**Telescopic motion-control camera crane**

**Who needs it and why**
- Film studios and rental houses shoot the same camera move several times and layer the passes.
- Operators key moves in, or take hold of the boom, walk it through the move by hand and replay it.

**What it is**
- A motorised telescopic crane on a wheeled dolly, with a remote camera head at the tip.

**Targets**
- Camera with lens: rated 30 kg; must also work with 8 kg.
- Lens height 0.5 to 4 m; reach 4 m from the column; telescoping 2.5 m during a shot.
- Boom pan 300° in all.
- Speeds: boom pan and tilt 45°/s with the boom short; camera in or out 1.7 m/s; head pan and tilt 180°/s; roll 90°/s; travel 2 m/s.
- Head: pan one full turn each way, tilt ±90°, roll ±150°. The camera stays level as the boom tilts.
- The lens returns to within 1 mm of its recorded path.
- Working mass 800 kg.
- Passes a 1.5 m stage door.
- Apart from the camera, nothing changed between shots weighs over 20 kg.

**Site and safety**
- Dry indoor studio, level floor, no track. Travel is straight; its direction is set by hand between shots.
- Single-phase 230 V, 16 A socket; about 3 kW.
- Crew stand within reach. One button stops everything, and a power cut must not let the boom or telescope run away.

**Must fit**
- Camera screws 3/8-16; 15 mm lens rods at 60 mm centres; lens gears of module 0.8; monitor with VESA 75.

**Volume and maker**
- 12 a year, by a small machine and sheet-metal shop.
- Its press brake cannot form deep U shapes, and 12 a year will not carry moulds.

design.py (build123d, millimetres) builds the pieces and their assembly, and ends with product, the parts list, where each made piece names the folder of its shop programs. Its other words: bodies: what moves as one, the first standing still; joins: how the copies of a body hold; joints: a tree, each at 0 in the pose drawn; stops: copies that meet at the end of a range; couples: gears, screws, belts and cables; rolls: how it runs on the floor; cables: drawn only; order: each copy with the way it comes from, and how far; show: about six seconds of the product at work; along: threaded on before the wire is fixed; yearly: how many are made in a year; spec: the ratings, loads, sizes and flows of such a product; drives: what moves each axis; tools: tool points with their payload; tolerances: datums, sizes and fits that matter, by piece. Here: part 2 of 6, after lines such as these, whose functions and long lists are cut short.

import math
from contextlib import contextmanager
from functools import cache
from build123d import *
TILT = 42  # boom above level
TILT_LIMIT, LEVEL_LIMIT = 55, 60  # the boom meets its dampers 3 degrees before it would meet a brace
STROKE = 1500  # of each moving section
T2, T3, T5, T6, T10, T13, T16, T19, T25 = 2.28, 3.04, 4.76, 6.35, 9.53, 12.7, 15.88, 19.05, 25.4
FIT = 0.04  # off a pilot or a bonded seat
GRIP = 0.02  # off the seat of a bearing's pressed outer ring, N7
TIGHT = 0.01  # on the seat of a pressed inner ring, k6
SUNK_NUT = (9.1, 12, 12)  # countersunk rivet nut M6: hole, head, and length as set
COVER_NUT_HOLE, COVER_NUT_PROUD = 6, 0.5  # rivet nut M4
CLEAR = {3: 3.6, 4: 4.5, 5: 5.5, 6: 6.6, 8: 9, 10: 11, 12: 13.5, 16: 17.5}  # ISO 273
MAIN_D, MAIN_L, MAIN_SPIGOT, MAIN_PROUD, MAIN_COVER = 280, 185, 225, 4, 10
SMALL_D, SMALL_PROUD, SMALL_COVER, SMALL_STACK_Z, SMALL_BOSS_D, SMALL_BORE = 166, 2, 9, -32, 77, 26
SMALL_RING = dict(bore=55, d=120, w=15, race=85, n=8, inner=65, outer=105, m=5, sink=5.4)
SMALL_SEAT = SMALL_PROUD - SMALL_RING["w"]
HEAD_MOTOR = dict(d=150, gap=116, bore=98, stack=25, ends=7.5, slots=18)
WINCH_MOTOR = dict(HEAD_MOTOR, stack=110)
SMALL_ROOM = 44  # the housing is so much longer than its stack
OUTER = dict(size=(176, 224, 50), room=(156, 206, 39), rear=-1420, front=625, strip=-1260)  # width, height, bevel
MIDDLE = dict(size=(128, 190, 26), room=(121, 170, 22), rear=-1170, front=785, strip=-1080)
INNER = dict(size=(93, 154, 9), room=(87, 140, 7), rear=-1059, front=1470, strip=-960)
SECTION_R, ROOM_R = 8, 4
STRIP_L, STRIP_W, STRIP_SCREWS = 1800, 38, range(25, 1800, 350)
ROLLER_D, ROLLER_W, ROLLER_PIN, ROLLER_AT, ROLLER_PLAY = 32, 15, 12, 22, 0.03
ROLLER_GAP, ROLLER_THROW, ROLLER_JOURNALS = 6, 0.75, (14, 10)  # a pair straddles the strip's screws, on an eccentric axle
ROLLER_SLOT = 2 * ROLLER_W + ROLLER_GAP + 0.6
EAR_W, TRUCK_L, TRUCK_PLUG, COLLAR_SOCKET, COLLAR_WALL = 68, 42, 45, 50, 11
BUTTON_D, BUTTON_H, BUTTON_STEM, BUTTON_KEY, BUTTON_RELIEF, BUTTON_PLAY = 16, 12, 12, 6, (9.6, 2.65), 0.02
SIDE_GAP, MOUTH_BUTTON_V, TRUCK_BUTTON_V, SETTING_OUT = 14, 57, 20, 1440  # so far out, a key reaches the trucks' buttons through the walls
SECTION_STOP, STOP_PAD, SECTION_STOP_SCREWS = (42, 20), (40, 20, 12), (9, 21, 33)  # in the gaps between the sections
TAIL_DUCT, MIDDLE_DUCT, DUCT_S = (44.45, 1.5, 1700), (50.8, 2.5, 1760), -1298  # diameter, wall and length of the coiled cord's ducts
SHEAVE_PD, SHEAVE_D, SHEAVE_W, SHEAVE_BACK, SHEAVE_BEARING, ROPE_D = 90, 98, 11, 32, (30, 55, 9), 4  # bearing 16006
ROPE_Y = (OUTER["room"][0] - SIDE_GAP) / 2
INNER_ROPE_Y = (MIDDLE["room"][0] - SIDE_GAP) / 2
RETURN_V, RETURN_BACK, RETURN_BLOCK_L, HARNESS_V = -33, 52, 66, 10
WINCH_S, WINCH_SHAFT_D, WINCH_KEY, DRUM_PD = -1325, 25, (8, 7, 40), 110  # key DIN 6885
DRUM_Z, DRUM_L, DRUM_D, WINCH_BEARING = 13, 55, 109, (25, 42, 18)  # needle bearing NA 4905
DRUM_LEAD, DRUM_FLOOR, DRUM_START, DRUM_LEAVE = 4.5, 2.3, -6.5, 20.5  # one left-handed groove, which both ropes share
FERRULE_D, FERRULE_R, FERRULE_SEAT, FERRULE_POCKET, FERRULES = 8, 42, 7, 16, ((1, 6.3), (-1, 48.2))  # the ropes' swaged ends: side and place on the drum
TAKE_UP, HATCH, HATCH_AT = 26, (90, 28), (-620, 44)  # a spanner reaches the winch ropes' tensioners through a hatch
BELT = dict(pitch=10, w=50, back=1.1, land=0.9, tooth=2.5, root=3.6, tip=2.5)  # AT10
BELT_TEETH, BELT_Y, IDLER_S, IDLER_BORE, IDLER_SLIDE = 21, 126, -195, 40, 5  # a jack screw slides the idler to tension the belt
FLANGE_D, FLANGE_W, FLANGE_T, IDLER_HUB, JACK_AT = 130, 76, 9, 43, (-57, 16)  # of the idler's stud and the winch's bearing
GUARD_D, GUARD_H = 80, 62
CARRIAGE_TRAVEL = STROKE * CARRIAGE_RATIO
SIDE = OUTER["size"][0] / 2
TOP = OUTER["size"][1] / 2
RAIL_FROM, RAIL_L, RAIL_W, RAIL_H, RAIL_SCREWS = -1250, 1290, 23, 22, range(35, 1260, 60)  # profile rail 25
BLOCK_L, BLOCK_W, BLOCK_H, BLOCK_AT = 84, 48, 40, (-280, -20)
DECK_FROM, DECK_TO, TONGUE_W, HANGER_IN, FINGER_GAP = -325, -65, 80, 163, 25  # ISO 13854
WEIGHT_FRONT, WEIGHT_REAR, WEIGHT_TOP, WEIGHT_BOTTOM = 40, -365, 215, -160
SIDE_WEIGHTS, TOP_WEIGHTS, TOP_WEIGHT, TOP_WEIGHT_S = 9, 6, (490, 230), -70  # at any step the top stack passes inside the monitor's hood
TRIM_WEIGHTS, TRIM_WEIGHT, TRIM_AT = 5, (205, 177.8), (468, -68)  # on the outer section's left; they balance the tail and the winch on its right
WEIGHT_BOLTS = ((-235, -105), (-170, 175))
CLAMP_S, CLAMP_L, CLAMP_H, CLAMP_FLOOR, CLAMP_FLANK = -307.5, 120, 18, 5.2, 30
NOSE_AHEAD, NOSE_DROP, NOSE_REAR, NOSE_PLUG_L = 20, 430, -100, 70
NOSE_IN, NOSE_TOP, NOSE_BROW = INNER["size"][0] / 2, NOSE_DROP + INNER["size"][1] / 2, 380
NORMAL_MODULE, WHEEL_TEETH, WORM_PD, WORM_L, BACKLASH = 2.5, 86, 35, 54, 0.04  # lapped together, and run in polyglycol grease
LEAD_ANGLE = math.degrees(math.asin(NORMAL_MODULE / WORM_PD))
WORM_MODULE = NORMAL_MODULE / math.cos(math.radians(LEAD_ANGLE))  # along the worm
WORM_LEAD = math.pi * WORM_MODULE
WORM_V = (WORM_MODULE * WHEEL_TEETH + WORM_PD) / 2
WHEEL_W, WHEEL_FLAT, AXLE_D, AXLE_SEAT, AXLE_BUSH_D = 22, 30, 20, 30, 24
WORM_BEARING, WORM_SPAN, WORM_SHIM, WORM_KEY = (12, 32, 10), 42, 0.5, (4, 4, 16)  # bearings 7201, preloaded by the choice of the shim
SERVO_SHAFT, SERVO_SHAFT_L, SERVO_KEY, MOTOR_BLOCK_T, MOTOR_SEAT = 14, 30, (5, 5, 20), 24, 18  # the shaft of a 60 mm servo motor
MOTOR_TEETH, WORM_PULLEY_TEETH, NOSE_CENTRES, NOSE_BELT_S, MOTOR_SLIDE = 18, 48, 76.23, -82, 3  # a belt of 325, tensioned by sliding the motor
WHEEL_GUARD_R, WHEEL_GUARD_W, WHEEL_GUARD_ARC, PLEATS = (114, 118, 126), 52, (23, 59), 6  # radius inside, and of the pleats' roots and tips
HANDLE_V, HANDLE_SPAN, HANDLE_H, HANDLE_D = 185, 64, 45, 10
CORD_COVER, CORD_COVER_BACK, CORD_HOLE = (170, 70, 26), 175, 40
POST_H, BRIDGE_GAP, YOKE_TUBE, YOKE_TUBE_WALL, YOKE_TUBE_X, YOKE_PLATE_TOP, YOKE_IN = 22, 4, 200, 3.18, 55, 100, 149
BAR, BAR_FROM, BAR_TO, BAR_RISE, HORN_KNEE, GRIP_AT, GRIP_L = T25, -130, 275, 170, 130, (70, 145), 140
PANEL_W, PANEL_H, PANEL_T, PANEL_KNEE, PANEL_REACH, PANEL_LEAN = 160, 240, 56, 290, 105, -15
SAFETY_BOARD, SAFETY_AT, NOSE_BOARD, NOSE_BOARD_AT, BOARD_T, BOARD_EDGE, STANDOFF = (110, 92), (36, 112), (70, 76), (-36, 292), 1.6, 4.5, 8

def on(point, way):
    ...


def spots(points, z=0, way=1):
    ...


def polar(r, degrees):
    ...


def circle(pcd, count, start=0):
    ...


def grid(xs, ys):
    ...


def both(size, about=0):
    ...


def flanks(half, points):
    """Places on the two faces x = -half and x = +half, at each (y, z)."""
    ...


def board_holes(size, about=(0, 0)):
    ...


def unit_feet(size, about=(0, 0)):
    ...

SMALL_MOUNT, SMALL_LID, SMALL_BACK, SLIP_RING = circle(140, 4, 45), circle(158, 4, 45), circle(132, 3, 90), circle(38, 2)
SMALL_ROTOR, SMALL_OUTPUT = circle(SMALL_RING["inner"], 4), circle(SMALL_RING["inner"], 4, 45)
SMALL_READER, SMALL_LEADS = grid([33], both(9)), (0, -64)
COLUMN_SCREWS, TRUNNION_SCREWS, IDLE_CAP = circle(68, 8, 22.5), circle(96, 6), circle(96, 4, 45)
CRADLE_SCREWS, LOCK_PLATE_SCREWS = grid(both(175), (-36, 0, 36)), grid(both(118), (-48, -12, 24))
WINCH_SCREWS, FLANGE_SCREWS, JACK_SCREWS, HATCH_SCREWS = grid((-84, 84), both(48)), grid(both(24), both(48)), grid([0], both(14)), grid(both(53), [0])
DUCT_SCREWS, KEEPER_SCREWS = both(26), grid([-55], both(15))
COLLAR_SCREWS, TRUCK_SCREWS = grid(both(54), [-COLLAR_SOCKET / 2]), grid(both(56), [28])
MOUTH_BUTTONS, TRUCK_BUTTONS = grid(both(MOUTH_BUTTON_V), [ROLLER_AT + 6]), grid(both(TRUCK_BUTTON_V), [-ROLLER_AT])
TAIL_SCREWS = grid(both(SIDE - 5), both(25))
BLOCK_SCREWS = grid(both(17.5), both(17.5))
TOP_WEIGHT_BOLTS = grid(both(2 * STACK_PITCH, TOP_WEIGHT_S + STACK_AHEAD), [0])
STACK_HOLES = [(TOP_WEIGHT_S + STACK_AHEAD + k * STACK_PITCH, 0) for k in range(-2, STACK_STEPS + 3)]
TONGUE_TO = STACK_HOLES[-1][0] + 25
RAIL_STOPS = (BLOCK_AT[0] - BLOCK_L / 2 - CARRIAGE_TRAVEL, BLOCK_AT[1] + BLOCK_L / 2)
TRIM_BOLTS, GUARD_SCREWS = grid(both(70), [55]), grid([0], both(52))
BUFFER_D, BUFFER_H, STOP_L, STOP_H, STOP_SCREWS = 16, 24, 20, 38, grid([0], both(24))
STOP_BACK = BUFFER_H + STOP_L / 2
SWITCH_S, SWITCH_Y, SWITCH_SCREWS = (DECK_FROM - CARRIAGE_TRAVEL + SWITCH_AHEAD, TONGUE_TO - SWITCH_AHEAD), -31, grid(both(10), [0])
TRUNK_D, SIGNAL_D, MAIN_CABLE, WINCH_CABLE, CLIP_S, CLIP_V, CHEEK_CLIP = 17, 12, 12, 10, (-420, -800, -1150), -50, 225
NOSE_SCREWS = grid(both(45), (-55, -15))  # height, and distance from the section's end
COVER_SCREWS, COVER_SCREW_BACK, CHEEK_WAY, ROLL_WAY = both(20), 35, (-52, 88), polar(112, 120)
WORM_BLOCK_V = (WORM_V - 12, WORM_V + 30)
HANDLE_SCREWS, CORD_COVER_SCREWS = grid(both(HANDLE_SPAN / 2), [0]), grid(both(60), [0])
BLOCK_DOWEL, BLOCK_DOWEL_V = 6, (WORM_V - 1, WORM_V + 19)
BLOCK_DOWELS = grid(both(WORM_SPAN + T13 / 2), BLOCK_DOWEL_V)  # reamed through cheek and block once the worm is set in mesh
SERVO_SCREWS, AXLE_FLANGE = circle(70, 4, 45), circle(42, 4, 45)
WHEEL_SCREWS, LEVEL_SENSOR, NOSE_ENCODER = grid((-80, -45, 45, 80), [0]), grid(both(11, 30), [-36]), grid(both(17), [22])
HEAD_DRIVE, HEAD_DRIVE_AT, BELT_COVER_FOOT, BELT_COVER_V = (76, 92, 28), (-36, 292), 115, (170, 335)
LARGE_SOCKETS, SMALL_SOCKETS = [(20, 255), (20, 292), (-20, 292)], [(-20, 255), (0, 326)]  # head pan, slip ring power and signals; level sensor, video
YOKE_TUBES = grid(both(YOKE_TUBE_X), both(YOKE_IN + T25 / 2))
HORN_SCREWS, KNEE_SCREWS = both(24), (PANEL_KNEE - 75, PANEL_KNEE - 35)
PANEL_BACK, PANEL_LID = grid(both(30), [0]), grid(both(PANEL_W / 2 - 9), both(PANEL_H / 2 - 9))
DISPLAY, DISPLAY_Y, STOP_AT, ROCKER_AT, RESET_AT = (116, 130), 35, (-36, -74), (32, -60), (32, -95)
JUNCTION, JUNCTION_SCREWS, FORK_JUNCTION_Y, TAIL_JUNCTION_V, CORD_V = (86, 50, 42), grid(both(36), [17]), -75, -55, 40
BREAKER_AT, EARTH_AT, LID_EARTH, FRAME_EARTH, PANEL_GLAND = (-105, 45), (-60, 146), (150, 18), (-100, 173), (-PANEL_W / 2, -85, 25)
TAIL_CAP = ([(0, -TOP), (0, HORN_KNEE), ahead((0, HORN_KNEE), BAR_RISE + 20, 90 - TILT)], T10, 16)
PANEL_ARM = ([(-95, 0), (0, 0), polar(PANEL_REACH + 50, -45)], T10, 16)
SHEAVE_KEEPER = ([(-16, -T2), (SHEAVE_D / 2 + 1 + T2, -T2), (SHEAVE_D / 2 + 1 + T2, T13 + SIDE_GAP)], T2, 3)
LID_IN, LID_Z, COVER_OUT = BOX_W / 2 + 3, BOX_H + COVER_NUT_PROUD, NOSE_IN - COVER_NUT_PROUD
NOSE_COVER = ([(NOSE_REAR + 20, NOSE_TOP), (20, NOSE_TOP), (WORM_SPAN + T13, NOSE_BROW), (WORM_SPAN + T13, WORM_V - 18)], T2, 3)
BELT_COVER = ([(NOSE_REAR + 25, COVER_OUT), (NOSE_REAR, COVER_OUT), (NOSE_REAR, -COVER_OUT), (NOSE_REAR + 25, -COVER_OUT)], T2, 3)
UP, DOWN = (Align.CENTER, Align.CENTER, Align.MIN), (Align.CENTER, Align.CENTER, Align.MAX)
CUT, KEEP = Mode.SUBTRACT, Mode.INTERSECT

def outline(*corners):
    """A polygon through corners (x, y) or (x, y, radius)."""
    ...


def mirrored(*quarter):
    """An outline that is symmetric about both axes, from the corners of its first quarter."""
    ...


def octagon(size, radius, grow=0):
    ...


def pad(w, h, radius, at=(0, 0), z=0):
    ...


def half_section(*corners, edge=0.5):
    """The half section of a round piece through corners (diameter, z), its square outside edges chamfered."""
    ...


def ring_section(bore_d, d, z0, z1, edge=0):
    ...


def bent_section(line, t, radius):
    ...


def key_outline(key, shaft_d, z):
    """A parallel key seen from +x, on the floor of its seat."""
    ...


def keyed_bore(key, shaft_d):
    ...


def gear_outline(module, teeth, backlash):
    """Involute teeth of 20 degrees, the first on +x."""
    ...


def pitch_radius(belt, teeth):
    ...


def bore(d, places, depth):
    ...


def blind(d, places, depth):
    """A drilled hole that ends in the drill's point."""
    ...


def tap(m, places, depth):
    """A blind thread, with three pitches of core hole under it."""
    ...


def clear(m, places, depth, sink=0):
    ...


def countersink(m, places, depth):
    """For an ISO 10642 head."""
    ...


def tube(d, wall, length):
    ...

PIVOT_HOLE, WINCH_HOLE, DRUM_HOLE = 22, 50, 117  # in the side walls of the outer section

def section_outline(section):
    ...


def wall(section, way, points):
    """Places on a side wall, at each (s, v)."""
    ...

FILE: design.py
def roof(section, way, points):
    """Places on the top or the bottom wall, at each (s, sideways)."""
    return [on((y, way * section["size"][1] / 2, s), (0, way, 0)) for s, y in points]


def walls(section):
    return [(section["size"][k] - section["room"][k]) / 2 for k in (0, 1)]


def strip_places(section):
    return [p for way in (1, -1) for p in roof(section, way, [(section["strip"] + s, 0) for s in STRIP_SCREWS])]


def end_places(section, end, pattern):
    return flanks(section["size"][0] / 2, [(v, section[end] + z) for v, z in pattern])


def truck_roller_v(parent):
    return parent["room"][1] / 2 - T3 - ROLLER_D / 2 - ROLLER_PLAY


def mouth_roller_v(child):
    return child["size"][1] / 2 + T3 + ROLLER_D / 2 + ROLLER_PLAY


# At the ends of the stroke a truck's stop ear meets a pad: the side, the pad's face (s, v), and the way to its block
MIDDLE_STOPS = [(1, MIDDLE["rear"] - TRUCK_L, -51, -1), (1, MIDDLE["rear"] + STROKE, -51, 1)]
INNER_STOP = (-1, INNER["rear"] + STROKE, 43, 1)
SECTION_NUTS = end_places(MIDDLE, "front", COLLAR_SCREWS)


def stop_screws(section, hand, s, v, way):
    return wall(section, hand, [(s + way * (STOP_PAD[0] + along), v) for along in SECTION_STOP_SCREWS])


def key_holes(section, child):
    return flanks(section["size"][0] / 2, grid(both(TRUCK_BUTTON_V), [child["rear"] - ROLLER_AT + SETTING_OUT]))


def make_outer_section():
    side, top = walls(OUTER)
    with BuildPart() as section:
        extrude(section_outline(OUTER), OUTER["front"] - OUTER["rear"])
        countersink(3, strip_places(OUTER), top)
        bore(6, roof(OUTER, 1, [(RAIL_FROM + s, 0) for s in RAIL_SCREWS]), top)
        bore(6, roof(OUTER, 1, [(s + way * STOP_BACK, y) for s, way in zip(RAIL_STOPS, (-1, 1)) for _, y in STOP_SCREWS]), top)
        bore(3, roof(OUTER, 1, [(s + along, SWITCH_Y) for s in SWITCH_S for along, _ in SWITCH_SCREWS]), top)
        bore(PIVOT_HOLE, flanks(SIDE, [(0, 0)]), side)
        bore(WINCH_HOLE, wall(OUTER, 1, [(WINCH_S, 0)]), side)
        bore(DRUM_HOLE, wall(OUTER, -1, [(WINCH_S, 0)]), side)
        extrude(Plane.ZY.offset(SIDE) * pad(*HATCH, 8, HATCH_AT), -side, mode=CUT)
        bore(4, wall(OUTER, -1, [(HATCH_AT[0] + s, HATCH_AT[1]) for s, _ in HATCH_SCREWS]), side)
        clear(8, key_holes(OUTER, MIDDLE), side)
        countersink(4, [p for place in MIDDLE_STOPS for p in stop_screws(OUTER, *place)], side)
        clear(6, roof(OUTER, 1, grid([DUCT_S + T13 / 2], DUCT_SCREWS)), top)
        bore(8, wall(OUTER, 1, TRUNNION_SCREWS + LOCK_PLATE_SCREWS) + wall(OUTER, -1, CRADLE_SCREWS), side)
        bore(8, wall(OUTER, -1, [(WINCH_S + s, v) for s, v in WINCH_SCREWS]), side)
        bore(8, wall(OUTER, 1, [(at + s, v) for at in (WINCH_S, IDLER_S) for s, v in FLANGE_SCREWS]), side)
        bore(6, wall(OUTER, 1, [(IDLER_S + JACK_AT[0], JACK_AT[1] + v) for _, v in JACK_SCREWS]), side)
        bore(8, wall(OUTER, 1, [(TRIM_AT[0] + s, TRIM_AT[1] + v) for s, v in TRIM_BOLTS]), side)
        bore(5, wall(OUTER, -1, grid(CLIP_S, [CLIP_V])), side)
        clear(10, wall(OUTER, -1, [(OUTER["front"] - SHEAVE_BACK, 0)]), side)
        bore(6, end_places(OUTER, "front", COLLAR_SCREWS), side)
        tap(5, spots(TAIL_SCREWS, OUTER["rear"], -1), 12)
    return section.part


def make_middle_section():
    side, top = walls(MIDDLE)
    with BuildPart() as section:
        extrude(section_outline(MIDDLE), MIDDLE["front"] - MIDDLE["rear"])
        clear(3, strip_places(MIDDLE), top)
        clear(8, key_holes(MIDDLE, INNER), side)
        countersink(4, stop_screws(MIDDLE, *INNER_STOP), side)
        countersink(4, end_places(MIDDLE, "rear", TRUCK_SCREWS), side)
        bore(SUNK_NUT[0], SECTION_NUTS, side)
        with Locations(*SECTION_NUTS):
            Cone(SUNK_NUT[0] / 2, SUNK_NUT[1] / 2, (SUNK_NUT[1] - SUNK_NUT[0]) / 2, align=DOWN, mode=CUT)
        clear(10, wall(MIDDLE, 1, [(MIDDLE["front"] - SHEAVE_BACK, 0)]), side)
    return section.part


def make_inner_section():
    side, top = walls(INNER)
    with BuildPart() as section:
        extrude(section_outline(INNER), INNER["front"] - INNER["rear"])
        bore(3, strip_places(INNER), top)
        countersink(4, end_places(INNER, "rear", TRUCK_SCREWS), side)
        clear(8, end_places(INNER, "front", NOSE_SCREWS), side)
        clear(4, roof(INNER, 1, grid([INNER["front"] - COVER_SCREW_BACK], COVER_SCREWS)), top)
        bore(CORD_HOLE, roof(INNER, 1, [(INNER["front"] - CORD_COVER_BACK, 0)]), top)
        bore(5, roof(INNER, 1, [(INNER["front"] - CORD_COVER_BACK + s, y) for s, y in CORD_COVER_SCREWS]), top)
    return section.part


def make_outside_strip():
    with BuildPart() as strip:
        extrude(pad(STRIP_L, STRIP_W, 3, (STRIP_L / 2, 0)), T3)
        countersink(3, spots(grid(STRIP_SCREWS, [0]), T3), T3)
    return strip.part


def make_inside_strip():
    with BuildPart() as strip:
        extrude(pad(STRIP_L, STRIP_W, 3, (STRIP_L / 2, 0)), T3)
        bore(3, spots(grid(STRIP_SCREWS, [0]), T3), T3)
    return strip.part


def roller_slots(v, z):
    """The two slots for pairs of rollers whose axes lie at +-v."""
    with BuildSketch(Plane.XY.offset(z)) as shape:
        with Locations((0, v), (0, -v)):
            RectangleRounded(ROLLER_SLOT, ROLLER_D + 13, 6)
    return shape.sketch


def axle_locks(v):
    return grid([-(EAR_W + ROLLER_SLOT) / 4], both(v))


def axle_holes(half, v, way):
    """The seats of two eccentric axles, each with a set screw from the end face on the side that way names."""
    for d, hand in zip(ROLLER_JOURNALS, (-1, 1)):
        bore(d, [on((hand * half, y, way * ROLLER_AT), (hand, 0, 0)) for y in both(v)], half)
    bore(6, spots(axle_locks(v), way * TRUCK_L, way), TRUCK_L - ROLLER_AT)


ROLLER_SEAT = ROLLER_PIN - 0.02


def axle_blank():
    large, small = (d - 0.02 for d in ROLLER_JOURNALS)
    with BuildPart() as blank:
        revolve(half_section((0, -EAR_W / 2), (small, -EAR_W / 2), (small, -ROLLER_SLOT / 2), (large, -ROLLER_SLOT / 2), (large, EAR_W / 2), (0, EAR_W / 2), edge=0.2), Axis.Z)
        tap(6, spots([(0, 0)], EAR_W / 2), 8)  # a screw, run home, turns and draws the axle
    return blank.part


def make_roller_axle():
    with BuildPart() as axle:
        add(axle_blank())
        with BuildSketch():
            Circle(ROLLER_D / 2)
            with Locations((ROLLER_THROW, 0)):
                Circle(ROLLER_SEAT / 2, mode=CUT)
        extrude(amount=ROLLER_SLOT / 2, both=True, mode=CUT)
    return axle.part


# Sockets and plugs are finished to the measured lot of extrusion.
def collar_outline(parent, child):
    w, h = parent["size"][0] / 2 + COLLAR_WALL, parent["size"][1] / 2 + COLLAR_WALL
    ear = mouth_roller_v(child) + 15
    bevel = parent["size"][2] + 6
    step = mouth_roller_v(child) - 12
    return mirrored((w, h - bevel, 10), (collar_ear(parent, child), step, 8), (collar_ear(parent, child), ear, 6))


def collar_ear(parent, child):
    """Half the width of a collar across its roller axles."""
    return (parent["size"][0] + parent["size"][1]) / 2 + 2 * COLLAR_WALL - parent["size"][2] - 6 - round(mouth_roller_v(child) - 12)


def make_outer_collar():
    v, half = mouth_roller_v(MIDDLE), SIDE + COLLAR_WALL
    w, h, ear = OUTER["room"][0] / 2, v - 14, ROPE_Y - 6
    with BuildPart() as collar:
        extrude(Pos(0, 0, -COLLAR_SOCKET) * collar_outline(OUTER, MIDDLE), COLLAR_SOCKET + TRUCK_L)
        extrude(octagon(OUTER["size"], SECTION_R, 0.1), -COLLAR_SOCKET, mode=CUT)
        extrude(outline((w, h - 30, 8), (w - 30, h, 8), (30 - w, h, 8), (-w, h - 30, 8), (-w, 30 - h, 8), (30 - w, -h, 8), (w - 30, -h, 8), (w, 30 - h, 8),
                        (w, RETURN_V - 7, 6), (ear, RETURN_V - 7, 3), (ear, RETURN_V + 7, 3), (w, RETURN_V + 7, 6)), TRUCK_L, mode=CUT)
        extrude(roller_slots(v, 3), TRUCK_L, mode=CUT)
        axle_holes(half, v, 1)
        bore(BUTTON_STEM, flanks(half, MOUTH_BUTTONS), half - w)
        clear(6, flanks(half, COLLAR_SCREWS), COLLAR_WALL)
        clear(10, flanks(half, [(0, -SHEAVE_BACK)])[:1], COLLAR_WALL)
        tap(6, spots([(ROPE_Y, RETURN_V)], 0, -1), 18)  # anchors the inner section's return rope
    return collar.part


def make_middle_collar():
    v, half = mouth_roller_v(INNER), MIDDLE["size"][0] / 2 + COLLAR_WALL
    w = MIDDLE["room"][0] / 2
    with BuildPart() as collar:
        extrude(Pos(0, 0, -COLLAR_SOCKET) * mirrored((half, v - 24, 8), (w + 2, v - 12, 8), (w + 2, v + 9, 3), (w - 10, v + 15, 6)), COLLAR_SOCKET + TRUCK_L)
        extrude(octagon(MIDDLE["size"], SECTION_R, 0.1), -COLLAR_SOCKET, mode=CUT)
        extrude(octagon((2 * w, 2 * v - 22, 14), 8), TRUCK_L, mode=CUT)
        extrude(roller_slots(v, 3), TRUCK_L, mode=CUT)
        axle_holes(half, v, 1)
        bore(BUTTON_STEM, flanks(half, MOUTH_BUTTONS), half - w)
        clear(6, flanks(half, COLLAR_SCREWS), COLLAR_WALL)
        clear(10, flanks(half, [(0, -SHEAVE_BACK)])[1:], COLLAR_WALL)
        tap(5, [on((x, v + 15, -COLLAR_SOCKET / 2), (0, 1, 0)) for x in both(32)], 10)
    return collar.part


def make_roller_hood():
    """Sits on the middle collar, and sheds dust from the upper rollers and their strip."""
    with BuildPart() as hood:
        extrude(Plane.XZ * outline((-60, 0), (105, 0), (80, 42, 25), (-60, 42, 14)), 56, both=True)
        fillet([e for e in hood.edges() if abs(e.center().Y) > 55 and e.center().Z > 1], 10)
        extrude(Plane.XZ * outline((-56, 0), (100, 0), (78, 36, 22), (-56, 36, 12)), 51, both=True, mode=CUT)
        feet = grid([-COLLAR_SOCKET / 2], both(32))
        with Locations(*feet):
            Cylinder(9, 38, align=UP)
        clear(5, spots(feet, 42), 42)
        bore(11, spots(feet, 42), 38)
    return hood.part


def make_cord_cover():
    """On the inner section, over the hole through which the coiled cord's end is drawn forward."""
    length, width, height = CORD_COVER
    with BuildPart() as cover:
        extrude(pad(length, width, 14), height)
        fillet(cover.edges().group_by(Axis.Z)[-1], 7)
        extrude(pad(length - 7, width - 7, 10), height - 4, mode=CUT)
        with Locations(*CORD_COVER_SCREWS):
            Cylinder(9, height - 2, align=UP)
        clear(5, spots(CORD_COVER_SCREWS, height), height)
        bore(11, spots(CORD_COVER_SCREWS, height), height - 6)
    return cover.part


def truck_outline(section, parent, way, rope_ear, stop_ear, ear_to):
    """The flange behind a section: an ear for each pair of rollers, on one side an ear for the ropes, and on the other one for the stops."""
    w, v = section["size"][0] / 2, truck_roller_v(parent)
    flank = lambda ear: [(EAR_W / 2, -v - 12, 4), (EAR_W / 2, 14 - v, 6), (w, 14 - v, 3), (w, ear, 6), (w + SIDE_GAP - 1.5, ear, 3), (w + SIDE_GAP - 1.5, ear_to, 2),
                         (w + 8, v - 14, 2), (EAR_W / 2, v - 14, 6), (EAR_W / 2, v + 12, 4)]
    return outline(*[(way * x, -way * y, r) for x, y, r in flank(rope_ear)], *[(-way * x, way * y, r) for x, y, r in flank(stop_ear)])


MIDDLE_ANCHORS = (SHEAVE_PD / 2 - 5, DRUM_PD / 2)  # heights of the pull-out and the pull-in rope
TENSIONERS = spots([(-ROPE_Y, MIDDLE_ANCHORS[0])]) + spots([(-ROPE_Y, MIDDLE_ANCHORS[1])], -TRUCK_L, -1)
RETURN_Y = ROPE_Y - SHEAVE_PD / 2
RETURN_BLOCK_V = RETURN_V - SIDE_GAP / 2 - T13 / 2
BUFFER_AT = (20, -30)


def make_middle_truck():
    v, half = truck_roller_v(OUTER), MIDDLE["size"][0] / 2
    with BuildPart() as truck:
        extrude(truck_outline(MIDDLE, OUTER, -1, 35, 38, 62), -TRUCK_L)
        extrude(octagon(MIDDLE["room"], ROOM_R + 1, -0.1), TRUCK_PLUG)
        bore(MIDDLE_DUCT[0] + 0.2, spots([(0, HARNESS_V)], TRUCK_PLUG), TRUCK_PLUG + TRUCK_L)
        extrude(roller_slots(v, -3), -TRUCK_L, mode=CUT)
        axle_holes(EAR_W / 2, v, -1)
        tap(BUTTON_STEM, flanks(half, TRUCK_BUTTONS), 11)
        tap(4, flanks(MIDDLE["room"][0] / 2 - 0.1, TRUCK_SCREWS), 11)
        bore(6, TENSIONERS, TRUCK_L)
        clear(6, [p * Pos(0, 0, -18) for p in TENSIONERS], TRUCK_L - 18)
        tap(6, spots(grid(both(13, RETURN_Y), [RETURN_BLOCK_V]), -TRUCK_L, -1), 16)
        bore(16, spots([(ROPE_Y - SHEAVE_PD, RETURN_V)], TRUCK_PLUG), TRUCK_PLUG + TRUCK_L)  # ways for the inner section's ropes
        bore(9.5, spots([(INNER_ROPE_Y, SHEAVE_PD / 2)], TRUCK_PLUG), TRUCK_PLUG + TRUCK_L)
    return truck.part


def make_inner_truck():
    v, half = truck_roller_v(MIDDLE), INNER["size"][0] / 2
    with BuildPart() as truck:
        extrude(truck_outline(INNER, MIDDLE, 1, 36, 36, 50), -TRUCK_L)
        extrude(octagon(INNER["room"], ROOM_R + 1, -0.1), TRUCK_PLUG)
        bore(MIDDLE_DUCT[0] + 1.2, spots([(0, HARNESS_V)], TRUCK_PLUG), TRUCK_PLUG + TRUCK_L)
        extrude(roller_slots(v, -3), -TRUCK_L, mode=CUT)
        axle_holes(EAR_W / 2, v, -1)
        tap(BUTTON_STEM, flanks(half, TRUCK_BUTTONS), 11)
        tap(4, flanks(INNER["room"][0] / 2 - 0.1, TRUCK_SCREWS), 11)
        tap(6, spots([(INNER_ROPE_Y, -SHEAVE_PD / 2)]) + spots([(ROPE_Y - SHEAVE_PD, RETURN_V)], -TRUCK_L, -1), 18)
        tap(4, spots([BUFFER_AT], -TRUCK_L, -1), 12)
    return truck.part


def button_blank():
    with BuildPart() as blank:
        revolve(half_section((BUTTON_KEY, -BUTTON_H), (BUTTON_STEM, -BUTTON_H), (BUTTON_STEM, 0), (BUTTON_D, 0), (BUTTON_D, BUTTON_H), (BUTTON_KEY, BUTTON_H), edge=0.8), Axis.Z)
    return blank.part


def make_side_button():
    """Screwed up to the wall by a key from either end; its thread is cut tight, and keeps the setting."""
    with BuildPart() as button:
        add(button_blank())
        revolve(ring_section(BUTTON_RELIEF[0], BUTTON_STEM, -BUTTON_RELIEF[1], 0), Axis.Z, mode=CUT)
        extrude(hexagon(BUTTON_KEY + 0.1, 0), BUTTON_H, both=True, mode=CUT)
    return button.part


def make_section_stop():
    with BuildPart() as block:
        Box(*SECTION_STOP, T13, align=(Align.MIN, Align.CENTER, Align.MIN))
        bore(4, spots(grid(SECTION_STOP_SCREWS, [0]), T13), T13)
    return block.part


def make_hatch():
    with BuildPart() as cover:
        extrude(pad(HATCH[0] + 32, HATCH[1] + 6, 6), T2)
        clear(4, spots(HATCH_SCREWS, T2), T2)
    return cover.part


def make_tail_duct():
    """Slides in the middle duct, and that in the inner truck: the coiled cord never lies among ropes or rollers."""
    return tube(*TAIL_DUCT)


def make_middle_duct():
    return tube(*MIDDLE_DUCT)


def make_duct_hanger():
    top = OUTER["room"][1] / 2
    with BuildPart() as hanger:
        extrude(outline((-28, HARNESS_V - 30, 20), (28, HARNESS_V - 30, 20), (33, top), (-33, top)), T13)
        bore(TAIL_DUCT[0] + 0.25, spots([(0, HARNESS_V)], T13), T13)
        tap(6, [on((x, top, T13 / 2), (0, 1, 0)) for x in DUCT_SCREWS], 13)
    return hanger.part


def make_sheave():
    half, seat = SHEAVE_W / 2, SHEAVE_BEARING[1] - GRIP
    with BuildPart() as sheave:
        revolve(half_section((seat - 5, -half), (SHEAVE_D, -half), (SHEAVE_D, half), (seat, half), (seat, 1 - half), (seat - 5, 1 - half), edge=0.4), Axis.Z)
        with BuildSketch(Plane.XZ):
            with Locations(((SHEAVE_PD - ROPE_D) / 2 + 6, 0)):
                SlotOverall(12, ROPE_D + 1)
        revolve(axis=Axis.Z, mode=CUT)
    return sheave.part


SHEAVE_SEAT = (SIDE_GAP - SHEAVE_BEARING[2]) / 2


def make_sheave_pin():
    seat = SHEAVE_BEARING[0] + TIGHT
    with BuildPart() as pin:
        revolve(half_section((0, 0), (36, 0), (36, SHEAVE_SEAT), (seat, SHEAVE_SEAT), (seat, 12.5), (0, 12.5)), Axis.Z)
        bore(10, spots([(0, 0)], 12.5), 12.5)
    return pin.part


def make_return_block():
    with BuildPart() as block:
        extrude(outline((0, -21), (RETURN_BLOCK_L, -21, 2), (RETURN_BLOCK_L, 21, 2), (0, 21)), T13)
        clear(10, spots([(RETURN_BACK, 0)], T13), T13)
        clear(6, [on((RETURN_BLOCK_L, y, T13 / 2), (1, 0, 0)) for y in both(13)], RETURN_BLOCK_L)
    return block.part


def make_sheave_keeper():
    """Keeps a slack rope on the return sheave; the other two sheaves lie between walls."""
    with BuildPart() as keeper:
        extrude(bent_section(*SHEAVE_KEEPER), 21, both=True)
        clear(10, [on((0, 0, 0), (0, 1, 0))], T2)
    return keeper.part


# ---- Small drive
def small_housing(motor):
    ring, stator, end = SMALL_RING["d"], motor["d"] + FIT, -motor["stack"] - SMALL_ROOM
    with BuildPart() as housing:
        revolve(half_section((ring, 0), (SMALL_D, 0), (SMALL_D, end), (stator, end), (stator, SMALL_STACK_Z), (146, SMALL_STACK_Z), (146, SMALL_SEAT - 9),
                             (93, SMALL_SEAT - 9), (93, SMALL_SEAT), (ring, SMALL_SEAT)), Axis.Z)
        bore(5, spots(circle(SMALL_RING["outer"], SMALL_RING["n"]), SMALL_SEAT), 9)
        tap(6, spots(SMALL_MOUNT), 13)
        tap(4, spots(SMALL_LID, end, -1), 10)
    return housing.part


def make_head_housing():
    return small_housing(HEAD_MOTOR)


def make_winch_housing():
    return small_housing(WINCH_MOTOR)


def small_hub(motor, way):
    pilot, seat, end = SMALL_RING["bore"] - FIT, motor["bore"] - FIT, SMALL_STACK_Z - motor["stack"] - 2
    with BuildPart() as hub:
        revolve(half_section((way, SMALL_SEAT + 5), (pilot, SMALL_SEAT + 5), (pilot, SMALL_SEAT), (SMALL_BOSS_D, SMALL_SEAT), (SMALL_BOSS_D, -24), (104, -24),
                             (104, SMALL_STACK_Z), (seat, SMALL_STACK_Z), (seat, end), (88, end), (88, -30), (way, -30)), Axis.Z)
        clear(5, spots(SMALL_ROTOR, SMALL_SEAT), SMALL_SEAT + 30)
    return hub.part


def make_head_rotor_hub():
    return small_hub(HEAD_MOTOR, SMALL_BORE)


def make_winch_rotor_hub():
    return small_hub(WINCH_MOTOR, 42)


def make_small_cover():
    spigot = HEAD_MOTOR["d"] - FIT
    with BuildPart() as cover:
        revolve(half_section((SMALL_BORE, -SMALL_COVER), (SMALL_D, -SMALL_COVER), (SMALL_D, 0), (spigot, 0), (spigot, 2), (SMALL_BORE, 2)), Axis.Z)
        clear(4, spots(SMALL_LID), SMALL_COVER)
        bore(6, spots(SMALL_BACK, 2), SMALL_COVER + 2)
        bore(3, spots(SMALL_READER + SLIP_RING, 2), SMALL_COVER + 2)
        bore(14, spots([SMALL_LEADS], 2), SMALL_COVER + 2)
    return cover.part


# ---- Telescope drive and weight carriage
def make_winch_plate():
    with BuildPart() as plate:
        extrude(mirrored((95, 60, 8), (40, SMALL_D / 2, 30)), T13)
        bore(SMALL_RING["d"] + 0.3, spots([(0, 0)], T13), T13)
        clear(6, spots(SMALL_MOUNT, T13), T13, sink=6.6)
        clear(8, spots(WINCH_SCREWS, T13), T13)
    return plate.part


WINCH_BACK = -WINCH_MOTOR["stack"] - SMALL_ROOM - SMALL_COVER
PULLEY_Z = SIDE + T13 + BELT_Y
PULLEY_HALF, BEARING_Z = BELT["w"] / 2 + 2.5, T13 + 2 * SIDE + FLANGE_T - WINCH_BEARING[2]
WINCH_KEYS = (WINCH_BACK - POST_H - 25, DRUM_Z + DRUM_L / 2 + 4, PULLEY_Z)


def make_winch_shaft():
    d, pilot, rear, front = WINCH_SHAFT_D - 0.02, SMALL_RING["bore"] - FIT, WINCH_BACK - POST_H - 49, PULLEY_Z + PULLEY_HALF - 0.5
    with BuildPart() as shaft:
        revolve(half_section((0, rear), (d, rear), (d, -3), (pilot, -3), (pilot, SMALL_PROUD), (SMALL_BOSS_D, SMALL_PROUD), (SMALL_BOSS_D, 7), (34, 7), (34, DRUM_Z),
                             (d, DRUM_Z), (d, front), (0, front)), Axis.Z)
        clear(5, spots(SMALL_OUTPUT, 7), 7 - SMALL_PROUD)
        tap(10, spots([(0, 0)], front), 18)
        for z in WINCH_KEYS:
            extrude(key_outline(WINCH_KEY, WINCH_SHAFT_D, z), WINCH_KEY[1], mode=CUT)
    return shaft.part


def drum_blank():
    """Each rope leaves the groove by a chordal hole, and its ferrule lies in a pocket of the end face."""
    with BuildPart() as blank:
        revolve(ring_section(WINCH_SHAFT_D, DRUM_D, 0, DRUM_L, edge=0.5), Axis.Z)
        extrude(keyed_bore(WINCH_KEY, WINCH_SHAFT_D), DRUM_L, mode=CUT)
        bore(FERRULE_POCKET, spots([(0, FERRULE_R)], 0, -1) + spots([(0, -FERRULE_R)], DRUM_L), 12)
        bore(ROPE_D + 0.5, [on((DRUM_D / 2, way * FERRULE_R, z), (1, 0, 0)) for way, z in FERRULES], DRUM_D / 2)
    return blank.part


def make_rope_drum():
    root, tip = (DRUM_PD - ROPE_D) / 2, DRUM_D / 2 + 0.2
    mouth = DRUM_FLOOR / 2 + (tip - root) * math.tan(math.radians(30))
    groove = Plane.XZ * outline((root, -DRUM_FLOOR / 2), (tip, -mouth), (tip, mouth), (root, DRUM_FLOOR / 2))
    turn = sweep(groove, Helix(DRUM_LEAD, DRUM_LEAD, root, lefthand=True), is_frenet=True)
    with BuildPart() as drum:
        add(drum_blank())
        for k in range(14):
            add(Pos(0, 0, DRUM_START + k * DRUM_LEAD) * turn, mode=CUT)
    return drum.part


def make_winch_sleeve():
    """The shaft's end screw clamps pulley, inner ring, sleeve and drum against the shaft's shoulder."""
    with BuildPart() as sleeve:
        revolve(ring_section(WINCH_SHAFT_D + 0.3, 32, 0, BEARING_Z - DRUM_Z - DRUM_L, edge=0.5), Axis.Z)
    return sleeve.part


def make_rope_keeper():
    """On the tail cap; it lies 1 off the ropes round the back of the drum."""
    axis, r = WINCH_S - OUTER["rear"], (DRUM_PD + ROPE_D) / 2 + 1
    half = [(0, 24), (30, 24, 10), (axis - 28, r + 3, 20), (axis - 10, r + 3)]
    with BuildPart() as keeper:
        with BuildSketch(Plane.ZY.offset(-KEEPER_SCREWS[0][0])):
            add(outline(*[(z, -v, *rest) for z, v, *rest in half], *reversed(half)))
            with Locations((axis, 0)):
                Circle(r, mode=CUT)
        extrude(amount=21, both=True)
        bore(5, spots(KEEPER_SCREWS, 0, -1), 11)  # heat-set inserts
    return keeper.part


def flange_flats():
    """Lets the belt clamp come close, and takes a guard."""
    Box(FLANGE_W, 2 * FLANGE_D, 2 * FLANGE_D, mode=KEEP)
    bore(4, spots(GUARD_SCREWS, FLANGE_T), FLANGE_T)


def make_bearing_cartridge():
    seat, floor = WINCH_BEARING[1] - GRIP, FLANGE_T - WINCH_BEARING[2]
    with BuildPart() as cartridge:
        revolve(half_section((seat, FLANGE_T), (FLANGE_D, FLANGE_T), (FLANGE_D, 0), (WINCH_HOLE - 0.1, 0), (WINCH_HOLE - 0.1, floor - 2), (36, floor - 2), (36, floor), (seat, floor)), Axis.Z)
        flange_flats()
        clear(8, spots(FLANGE_SCREWS, FLANGE_T), FLANGE_T)
    return cartridge.part


IDLER_SEAT = BELT_Y - SIDE - PULLEY_HALF - 0.15
IDLER_STUD_L = IDLER_SEAT + IDLER_HUB + 0.3


def make_idler_stud():
    seat = IDLER_BORE - 0.05
    with BuildPart() as stud:
        revolve(half_section((0, 0), (FLANGE_D, 0), (FLANGE_D, FLANGE_T), (46, FLANGE_T), (46, IDLER_SEAT), (seat, IDLER_SEAT), (seat, IDLER_STUD_L), (0, IDLER_STUD_L)), Axis.Z)
        flange_flats()
        with BuildSketch():
            with Locations(*FLANGE_SCREWS):
                SlotCenterToCenter(IDLER_SLIDE, CLEAR[8])
        extrude(amount=FLANGE_T, mode=CUT)
        tap(10, spots([(0, 0)], IDLER_STUD_L), 18)
    return stud.part


def make_jack_block():
    with BuildPart() as block:
        extrude(pad(20, 46, 3), T10)
        countersink(6, spots(JACK_SCREWS, T10), T10)
        bore(6, [on((10, 0, T10 / 2), (1, 0, 0))], 20)
    return block.part


def make_pulley_guard():
    """Covers a pulley and its nips; the belt leaves toward +x."""
    with BuildPart() as guard:
        extrude(pad(20, 120, 8), 4)
        Cylinder(GUARD_D / 2, GUARD_H, align=UP)
        fillet(guard.edges().group_by(Axis.Z)[-1], 3)
        bore(GUARD_D - 6, spots([(0, 0)], 0, -1), GUARD_H - 3)
        bore(52, spots([(0, 0)], GUARD_H), 3)
        for y in both(32):
            extrude(pad(50, 10, 1, (25, y)), GUARD_H - 5, mode=CUT)
        clear(4, spots(GUARD_SCREWS, 4), 4)
    return guard.part


def make_rail_stop():
    with BuildPart() as block:
        extrude(pad(STOP_L, 64, 4), STOP_H)
        clear(6, spots(STOP_SCREWS, STOP_H), STOP_H, sink=7)
        tap(4, [on((STOP_L / 2, 0, STOP_H - 7), (1, 0, 0))], 12)
    return block.part


def make_carriage_deck():
    half = [(DECK_FROM, -HANGER_IN), (DECK_TO, -HANGER_IN), (DECK_TO, -TONGUE_W / 2, 30), (TONGUE_TO, -TONGUE_W / 2, 15)]
    with BuildPart() as deck:
        extrude(outline(*half, *[(s, -y, *rest) for s, y, *rest in reversed(half)]), T19)
        countersink(6, spots([(s + x, y) for s in BLOCK_AT for x, y in BLOCK_SCREWS], T19), T19)
        bore(16, spots(STACK_HOLES, T19), T19)
    return deck.part


def hanger_outline():
    """Hollowed in front for the tilt drive."""
    gap = MAIN_D / 2 + FINGER_GAP
    return outline((WEIGHT_FRONT, gap, 10), (WEIGHT_FRONT, WEIGHT_TOP, 30), (WEIGHT_REAR, WEIGHT_TOP, 70), (WEIGHT_REAR, WEIGHT_BOTTOM, 50), (-gap, WEIGHT_BOTTOM, 40), (-gap, gap, gap - 1))


def weight_outline():
    """Hollowed behind too, for the telescope drive."""
    with BuildSketch() as shape:
        add(hanger_outline())
        with Locations((WINCH_S + CARRIAGE_TRAVEL, 0)):
            Circle(SMALL_D / 2 + FINGER_GAP, mode=CUT)
    return shape.sketch


CLAMP_V = -pitch_radius(BELT, BELT_TEETH) + BELT["land"] + BELT["tooth"]  # the tips of the teeth in the lower run
CLAMP_ROW, CLAMP_EDGES, CLAMP_FIXING = (-45, -15, 15, 45), both(BELT["w"] / 2 + 5.5), (-32, 0, 32)
CLAMP_SCREWS = grid(CLAMP_ROW, CLAMP_EDGES)


def make_weight_hanger():
    with BuildPart() as hanger:
        extrude(weight_outline(), T19)
        bore(16, spots(WEIGHT_BOLTS, T19), T19)
    return hanger.part


def make_belt_hanger():
    with BuildPart() as hanger:
        extrude(hanger_outline(), T19)
        bore(16, spots(WEIGHT_BOLTS, T19), T19)
        countersink(8, spots([(CLAMP_S + s, CLAMP_V + CLAMP_H / 2) for s in CLAMP_FIXING], 0, -1), T19)
    return hanger.part


def make_side_weight():
    with BuildPart() as weight:
        extrude(weight_outline(), T19)
        bore(19, spots(WEIGHT_BOLTS, T19), T19)
        extrude(pad(90, 26, 12, (-260, 170)), T19, mode=CUT)  # hand hold
    return weight.part


def make_top_weight():
    with BuildPart() as weight:
        extrude(pad(*TOP_WEIGHT, 20, (TOP_WEIGHT_S, 0)), T19)
        bore(19, spots(TOP_WEIGHT_BOLTS, T19), T19)
        extrude(pad(26, 90, 12, (TOP_WEIGHT_S - 100, 0)), T19, mode=CUT)  # hand hold
    return weight.part


def make_trim_weight():
    with BuildPart() as weight:
        Box(*TRIM_WEIGHT, T25)
        clear(8, spots(TRIM_BOLTS, T25 / 2), T25)
    return weight.part


CLAMP_SPAN = (SIDE + 2 - BELT_Y, HANGER_IN - BELT_Y)
BELT_T = BELT["back"] + BELT["land"] + BELT["tooth"]
CLAMP_RIB, CLAMP_GROOVES = BELT_T - T2, range(5 - CLAMP_L // 2, CLAMP_L // 2, BELT["pitch"])


def clamp_blank():
    with BuildPart() as blank:
        with Locations((0, sum(CLAMP_SPAN) / 2, CLAMP_H)):
            Box(CLAMP_L, CLAMP_SPAN[1] - CLAMP_SPAN[0], CLAMP_H + CLAMP_RIB, align=DOWN)
        bore(5, spots(CLAMP_SCREWS, CLAMP_H), CLAMP_H + CLAMP_RIB)
        tap(8, [on((s, CLAMP_SPAN[1], CLAMP_H / 2), (0, 1, 0)) for s in CLAMP_FIXING], 18)
    return blank.part


def make_belt_clamp():
    """Twelve grooves take the teeth of the AT10 belt: 5.6 kN, where the carriage pulls 4.0 kN at full tilt when the winch's brake stops it."""
    floor, mouth = CLAMP_FLOOR / 2, CLAMP_FLOOR / 2 + CLAMP_RIB * math.tan(math.radians(CLAMP_FLANK))
    with BuildPart() as clamp:
        add(clamp_blank())
        for s in CLAMP_GROOVES:
            extrude(Plane.XZ * outline((s - mouth, -CLAMP_RIB), (s + mouth, -CLAMP_RIB), (s + floor, 0), (s - floor, 0)), CLAMP_SPAN[1], both=True, mode=CUT)
    return clamp.part

def make_clamp_spacer():
    with BuildPart() as spacer:
        extrude(pad(CLAMP_L, 10, 2), T2)
        clear(5, spots(grid(CLAMP_ROW, [0]), T2), T2)
    return spacer.part


def make_clamp_plate():
    with BuildPart() as plate:
        extrude(pad(CLAMP_L, -2 * CLAMP_SPAN[0], 2), T6)
        clear(5, spots(CLAMP_SCREWS, T6), T6)
    return plate.part


# ---- Tail controls
def make_tail_cap():
    horn = Pos(0, HORN_KNEE) * Rot(0, 0, -TILT)
    bevel = OUTER["size"][2]
    with BuildPart() as cap:
        extrude(bent_section(*TAIL_CAP), SIDE, both=True)
        half = [(SIDE - bevel, -TOP), (SIDE, bevel - TOP), (SIDE, TOP - bevel), (SIDE - bevel, TOP, 10), (SIDE - bevel, 3 * TOP)]
        extrude(Plane.ZY * outline(*half, *[(-x, *rest) for x, *rest in reversed(half)]), 2 * BAR_RISE, both=True, mode=KEEP)
        clear(5, [on((0, v, y), (1, 0, 0)) for y, v in TAIL_SCREWS], T10)
        bore(20.3, [on((0, CORD_V, 0), (1, 0, 0))], T10)
        clear(4, [on((0, v, -y), (1, 0, 0)) for y, v in KEEPER_SCREWS], T10)
        bore(3, [on((0, v + TAIL_JUNCTION_V, y), (1, 0, 0)) for y, v in JUNCTION_SCREWS], T10)
        bore(6, [on((0, SHEAVE_PD / 2, -INNER_ROPE_Y), (1, 0, 0))], T10)
        bore(8, [horn * on((0, BAR_RISE, y), (1, 0, 0)) for y in HORN_SCREWS], T10)
    return cap.part


def make_tail_bar():
    with BuildPart() as bar:
        with BuildSketch(Plane.XY.offset(BAR_FROM)):
            RectangleRounded(BAR, BAR, BAR / 8)
        extrude(amount=BAR_TO - BAR_FROM)
        clear(8, [on((BAR / 2, 0, z), (1, 0, 0)) for z in HORN_SCREWS + KNEE_SCREWS], BAR)
        clear(8, [on((0, BAR / 2, z), (0, 1, 0)) for z in GRIP_AT], BAR)
    return bar.part


def make_tail_grip():
    with BuildPart() as grip:
        revolve(half_section((0, 0), (20, 0), (20, -15), (30, -30), (30, 6 - GRIP_L), (22, -GRIP_L), (0, -GRIP_L)), Axis.Z)
        tap(8, spots([(0, 0)]), 19)
    return grip.part


def make_panel_arm():
    with BuildPart() as arm:
        extrude(bent_section(*PANEL_ARM), 20, both=True)
        bore(8, [on((y - PANEL_KNEE, 0, 0), (0, -1, 0)) for y in KNEE_SCREWS], T10)
        bore(5, [PANEL_SEAT * p for p in spots(PANEL_BACK)], T10)
    return arm.part


PANEL_SEAT = Rot(0, 0, -45) * Pos(PANEL_REACH, T10, 0) * Rot(-90, 0, 0) * Rot(0, 0, PANEL_LEAN)  # the panel's back, on its arm


def make_panel_case():
    with BuildPart() as case:
        extrude(pad(PANEL_W, PANEL_H, 10), PANEL_T)
        fillet(case.edges().group_by(Axis.Z)[0], 4)
        extrude(mirrored((PANEL_W / 2 - 4, PANEL_H / 2 - 16, 3), (PANEL_W / 2 - 16, PANEL_H / 2 - 16, 6), (PANEL_W / 2 - 16, PANEL_H / 2 - 4, 3)).moved(Pos(0, 0, 5)), PANEL_T, mode=CUT)
        bore(5, spots(PANEL_LID, PANEL_T), 11)  # heat-set inserts
        clear(5, spots(PANEL_BACK, 5), 5)
        bore(16.4, [on(PANEL_GLAND, (-1, 0, 0))], 4)
    return case.part


def make_panel_face():
    with BuildPart() as face:
        extrude(pad(PANEL_W, PANEL_H, 10), T2)
        clear(4, spots(PANEL_LID, T2), T2)
        extrude(pad(DISPLAY[0] - 10, DISPLAY[1] - 10, 3, (0, DISPLAY_Y)), T2, mode=CUT)
        bore(22.3, spots([STOP_AT, ROCKER_AT], T2), T2)  # IEC 60947-5-1, 22 mm
        bore(16.2, spots([RESET_AT], T2), T2)
    return face.part


# ---- Nose and leveller
def make_nose_cheek():
    front, flank = WORM_SPAN + T13 + 5, math.tan(math.radians(LEVEL_LIMIT))
    tip = -52  # the flanks clear the head plate at both ends of the tilt
    with BuildPart() as cheek:
        extrude(outline((0, tip, 26), (front, tip + front * flank, 30), (front, NOSE_BROW, 60), (24, NOSE_TOP + 3, 8),
                        (NOSE_REAR, NOSE_TOP + 3, 10), (NOSE_REAR, tip - NOSE_REAR * flank, 20)), T6)
        bore(AXLE_BUSH_D, spots([(0, 0)], T6), T6)
        bore(BLOCK_DOWEL, spots(BLOCK_DOWELS, T6), T6)
        clear(8, spots([(z - NOSE_AHEAD, NOSE_DROP + v) for v, z in NOSE_SCREWS], T6), T6)
        clear(5, spots(grid(both(WORM_SPAN + T13 / 2), WORM_BLOCK_V), T6), T6)
        clear(4, spots(grid([NOSE_REAR + 14], BELT_COVER_V) + unit_feet(HEAD_DRIVE, HEAD_DRIVE_AT), T6), T6)
        bore(3, spots(NOSE_ENCODER + board_holes(NOSE_BOARD, NOSE_BOARD_AT), T6), T6)
        bore(9, spots([CHEEK_WAY], T6), T6)  # the encoder's lead
    return cheek.part


def make_nose_plug():
    w, h = INNER["room"][0] / 2 - 0.1, INNER["room"][1] / 2
    with BuildPart() as plug:
        extrude(octagon(INNER["room"], ROOM_R + 1, -0.1), -NOSE_PLUG_L)
        extrude(pad(2 * w - 24, 2 * h - 24, 10), -NOSE_PLUG_L, mode=CUT)
        bore(8, flanks(w, NOSE_SCREWS), 12)
        bore(4, [on((x, h, -COVER_SCREW_BACK), (0, 1, 0)) for x in COVER_SCREWS], 12)
    return plug.part


def worm_seat():
    bore(WORM_BEARING[1] - GRIP, spots([(0, WORM_V)], 0, -1), WORM_BEARING[2])
    bore(25, spots([(0, WORM_V)], 0, -1), MOTOR_BLOCK_T)
    blind(BLOCK_DOWEL, flanks(NOSE_IN, grid(BLOCK_DOWEL_V, [T13 / 2])), 12)


def make_worm_block():
    with BuildPart() as block:
        extrude(outline((-NOSE_IN, WORM_V - 21), (NOSE_IN, WORM_V - 21), (NOSE_IN, WORM_V + 40), (-NOSE_IN, WORM_V + 40)), T13)
        worm_seat()
        tap(5, flanks(NOSE_IN, grid(WORM_BLOCK_V, [T13 / 2])), 12)
        bore(4, spots(grid(COVER_SCREWS, WORM_BLOCK_V[1:]), T13), T13)
    return block.part


def make_motor_block():
    motor = WORM_V + NOSE_CENTRES
    with BuildPart() as block:
        extrude(outline((-NOSE_IN, WORM_V - 21), (NOSE_IN, WORM_V - 21), (NOSE_IN, WORM_V + 112), (-NOSE_IN, WORM_V + 112)), MOTOR_BLOCK_T)
        worm_seat()
        extrude(pad(64, 90, 8, (0, motor + 10)), MOTOR_SEAT, mode=CUT)
        with BuildSketch(Pos(0, motor)):
            SlotCenterToCenter(MOTOR_SLIDE, 50.5, rotation=90)
            with Locations(*SERVO_SCREWS):
                SlotCenterToCenter(MOTOR_SLIDE, CLEAR[5], rotation=90)
        extrude(amount=MOTOR_BLOCK_T, mode=CUT)
        tap(5, flanks(NOSE_IN, grid(WORM_BLOCK_V, [T13 / 2])), 12)
    return block.part


WORM_TIP, WORM_ROOT, WORM_FRONT = WORM_PD + 2 * WORM_MODULE, WORM_PD - 2.5 * WORM_MODULE, WORM_SPAN + 11
WORM_FLOOR = WORM_LEAD / 2 - 2.5 * WORM_MODULE * math.tan(math.radians(20))  # width of the groove at its root


def worm_blank():
    journal, rear, half = WORM_BEARING[0], NOSE_BELT_S - 11, WORM_L / 2
    with BuildPart() as blank:
        revolve(half_section((0, rear), (journal, rear), (journal, -WORM_SPAN), (17, -WORM_SPAN), (17, -half), (WORM_TIP, -half), (WORM_TIP, half), (17, half),
                             (17, WORM_SPAN - WORM_SHIM), (journal + TIGHT, WORM_SPAN - WORM_SHIM), (journal + TIGHT, WORM_FRONT), (0, WORM_FRONT)), Axis.Z)
        extrude(key_outline(WORM_KEY, journal, NOSE_BELT_S), WORM_KEY[1], mode=CUT)
    return blank.part


def make_worm():
    mouth = WORM_FLOOR + (WORM_TIP + 1 - WORM_ROOT) * math.tan(math.radians(20))
    groove = Plane.XZ * outline((WORM_ROOT / 2, -WORM_FLOOR / 2), (WORM_TIP / 2 + 0.5, -mouth / 2), (WORM_TIP / 2 + 0.5, mouth / 2), (WORM_ROOT / 2, WORM_FLOOR / 2))
    turn = sweep(groove, Helix(WORM_LEAD, WORM_LEAD, WORM_PD / 2), is_frenet=True)
    with BuildPart() as worm:
        add(worm_blank())
        for k in range(-4, 5):
            add(Pos(0, 0, (k - 0.25) * WORM_LEAD) * turn, mode=CUT)
    return worm.part


def half_wheel_blank():
    with BuildPart() as blank:
        with BuildSketch(Plane.XY.offset(-WHEEL_W / 2)):
            Circle(WORM_MODULE * (WHEEL_TEETH + 2) / 2)
            with Locations((0, -WHEEL_FLAT)):
                Rectangle(300, 150, align=(Align.CENTER, Align.MAX), mode=CUT)
            for way in (-1, 1):
                add(outline((way * 36, 4, 7), (way * 90, 4, 7), (way * 74, 54, 30), (way * 44, 80, 30), (way * 7, 90, 7), (way * 7, 36, 7)), mode=CUT)
            Circle(AXLE_SEAT / 2, mode=CUT)
        extrude(amount=WHEEL_W)
        bore(5, spots(AXLE_FLANGE, WHEEL_W / 2), WHEEL_W)
        tap(8, [on((x, -WHEEL_FLAT, 0), (0, -1, 0)) for x, _ in WHEEL_SCREWS], 18)
    return blank.part


def make_half_worm_wheel():
    """Hobbed straight across at the worm's lead angle, with no throat but what lapping gives it"""
    twist = math.degrees(WHEEL_W * math.tan(math.radians(LEAD_ANGLE)) / (WORM_MODULE * WHEEL_TEETH / 2))
    start = Pos(0, 0, -WHEEL_W / 2) * Rot(0, 0, -twist / 2) * gear_outline(WORM_MODULE, WHEEL_TEETH, BACKLASH)
    teeth = Solid.extrude_linear_with_rotation(start, (0, 0, -WHEEL_W / 2), (0, 0, WHEEL_W), twist)
    with BuildPart() as wheel:
        add(teeth)
        with Locations((0, -WHEEL_FLAT, 0)):
            Box(300, 150, 2 * WHEEL_W, align=(Align.CENTER, Align.MAX, Align.CENTER), mode=CUT)
        for face in half_wheel_blank().faces().sort_by(Axis.Z)[0].inner_wires():
            extrude(Face(face), 2 * WHEEL_W, both=True, mode=CUT)
        tap(8, [on((x, -WHEEL_FLAT, 0), (0, -1, 0)) for x, _ in WHEEL_SCREWS], 18)
    return wheel.part


def make_leveller_axle():
    journal, shoulder, end, seat = AXLE_D - 0.05, NOSE_IN - 2.1, NOSE_IN + T6 - 0.5, AXLE_SEAT - FIT
    with BuildPart() as axle:
        revolve(half_section((0, -end), (journal, -end), (journal, -shoulder), (seat, -shoulder), (seat, WHEEL_W / 2), (54, WHEEL_W / 2), (54, WHEEL_W / 2 + 6),
                             (28, WHEEL_W / 2 + 6), (28, shoulder), (journal, shoulder), (journal, end), (0, end)), Axis.Z)
        clear(5, spots(AXLE_FLANGE, WHEEL_W / 2 + 6), 6)
    return axle.part


NOSE_COVER_SCREWS = [p for z in COVER_SCREWS for p in (on((-NOSE_AHEAD - COVER_SCREW_BACK, NOSE_TOP + T2, z), (0, 1, 0)), on((WORM_SPAN + T13 + T2, WORM_BLOCK_V[1], z), (1, 0, 0)))]


def make_nose_cover():
    with BuildPart() as cover:
        extrude(bent_section(*NOSE_COVER), NOSE_IN - 0.5, both=True)
        clear(4, NOSE_COVER_SCREWS, T2)
        clear(5, [on((WORM_SPAN + T13 + T2, HANDLE_V, z), (1, 0, 0)) for z, _ in HANDLE_SCREWS], T2)
    return cover.part


def make_wheel_guard():
    """Covers the teeth where they run into the nose. It is rigid, and ends where the head comes at full tilt; a bellows would go on to the head plate"""
    (inside, root, tip), (first, last) = WHEEL_GUARD_R, WHEEL_GUARD_ARC
    face, top = WORM_SPAN + T13 + T2, WORM_BLOCK_V[1] + 8
    folds = [polar((root, tip)[k % 2], first + (last - first) * k / (2 * PLEATS)) for k in range(2 * PLEATS + 1)]
    with BuildPart() as guard:
        with BuildSketch():
            add(outline(polar(inside - 10, first), *folds, (face + 3, folds[-1][1] + 2), (face + 3, top), (face, top), (face, inside / 2)))
            Circle(inside, mode=CUT)
        extrude(amount=WHEEL_GUARD_W / 2, both=True)
        clear(4, [p * Pos(0, 0, 3) for p in NOSE_COVER_SCREWS[1::2]], 3)
    return guard.part


def socket_seats(places):
    return [on((NOSE_REAR, y, v), (-1, 0, 0)) for y, v in places]


def make_socket_cover():
    with BuildPart() as cover:
        extrude(Pos(0, 0, BELT_COVER_FOOT) * bent_section(*BELT_COVER), BELT_COVER_V[1] + 12 - BELT_COVER_FOOT)
        bore(COVER_NUT_HOLE, [on((NOSE_REAR + 14, way * COVER_OUT, v), (0, way, 0)) for way in (-1, 1) for v in BELT_COVER_V], T2)
        for d, places in ((25.2, LARGE_SOCKETS), (16.2, SMALL_SOCKETS)):
            bore(d, socket_seats(places), T2)
    return cover.part


# ---- Head
HEAD_POSTS = [(x, -y) for x, y in SMALL_BACK]


def make_head_plate():
    with BuildPart() as plate:
        with BuildSketch():
            Circle(78)
            RectangleRounded(204, 44, 8)
        extrude(amount=T10)
        clear(8, spots(WHEEL_SCREWS, T10), T10)
        countersink(6, spots(HEAD_POSTS, T10), T10)
        bore(3, spots(LEVEL_SENSOR, T10), T10)
    return plate.part


def make_head_post():
    with BuildPart() as post:
        revolve(ring_section(CLEAR[6], 18, 0, POST_H, edge=0.5), Axis.Z)
    return post.part


def make_bridge_hub():
    pilot = SMALL_RING["bore"] - FIT
    with BuildPart() as hub:
        revolve(half_section((SMALL_BORE, -5), (pilot, -5), (pilot, 0), (SMALL_BOSS_D, 0), (SMALL_BOSS_D, BRIDGE_GAP), (39.8, BRIDGE_GAP), (39.8, BRIDGE_GAP + 10), (SMALL_BORE, BRIDGE_GAP + 10)), Axis.Z)
        clear(5, spots(SMALL_OUTPUT, BRIDGE_GAP), BRIDGE_GAP)
    return hub.part


def make_yoke_bridge():
    with BuildPart() as bridge:
        extrude(pad(2 * YOKE_TUBE_X + 30, 2 * (YOKE_IN + T25) + 4, 14), T13)
        for y in both(105):
            extrude(pad(84, 80, 16, (0, y)), T13, mode=CUT)
        bore(40, spots([(0, 0)], T13), T13)
        clear(5, spots(SMALL_OUTPUT, T13), T13)
        clear(8, spots(YOKE_TUBES, T13), T13)
    return bridge.part


def make_yoke_tube():
    return tube(T25, YOKE_TUBE_WALL, YOKE_TUBE)


def tube_threads():
    tap(8, [on((x, YOKE_PLATE_TOP, T25 / 2), (0, 1, 0)) for x in both(YOKE_TUBE_X)], 22)


def make_yoke_drive_plate():
    with BuildPart() as plate:
        with BuildSketch() as shape:
            Circle(SMALL_D / 2)
            add(pad(2 * YOKE_TUBE_X + 30, YOKE_PLATE_TOP, 2, (0, YOKE_PLATE_TOP / 2)))
            fillet([v for v in shape.vertices() if 10 < v.Y < 60], 12)
            Circle(SMALL_RING["d"] / 2 + 0.05, mode=CUT)
        extrude(amount=T25)
        clear(6, spots(SMALL_MOUNT, T25), T25, sink=6.6)
        tube_threads()
    return plate.part
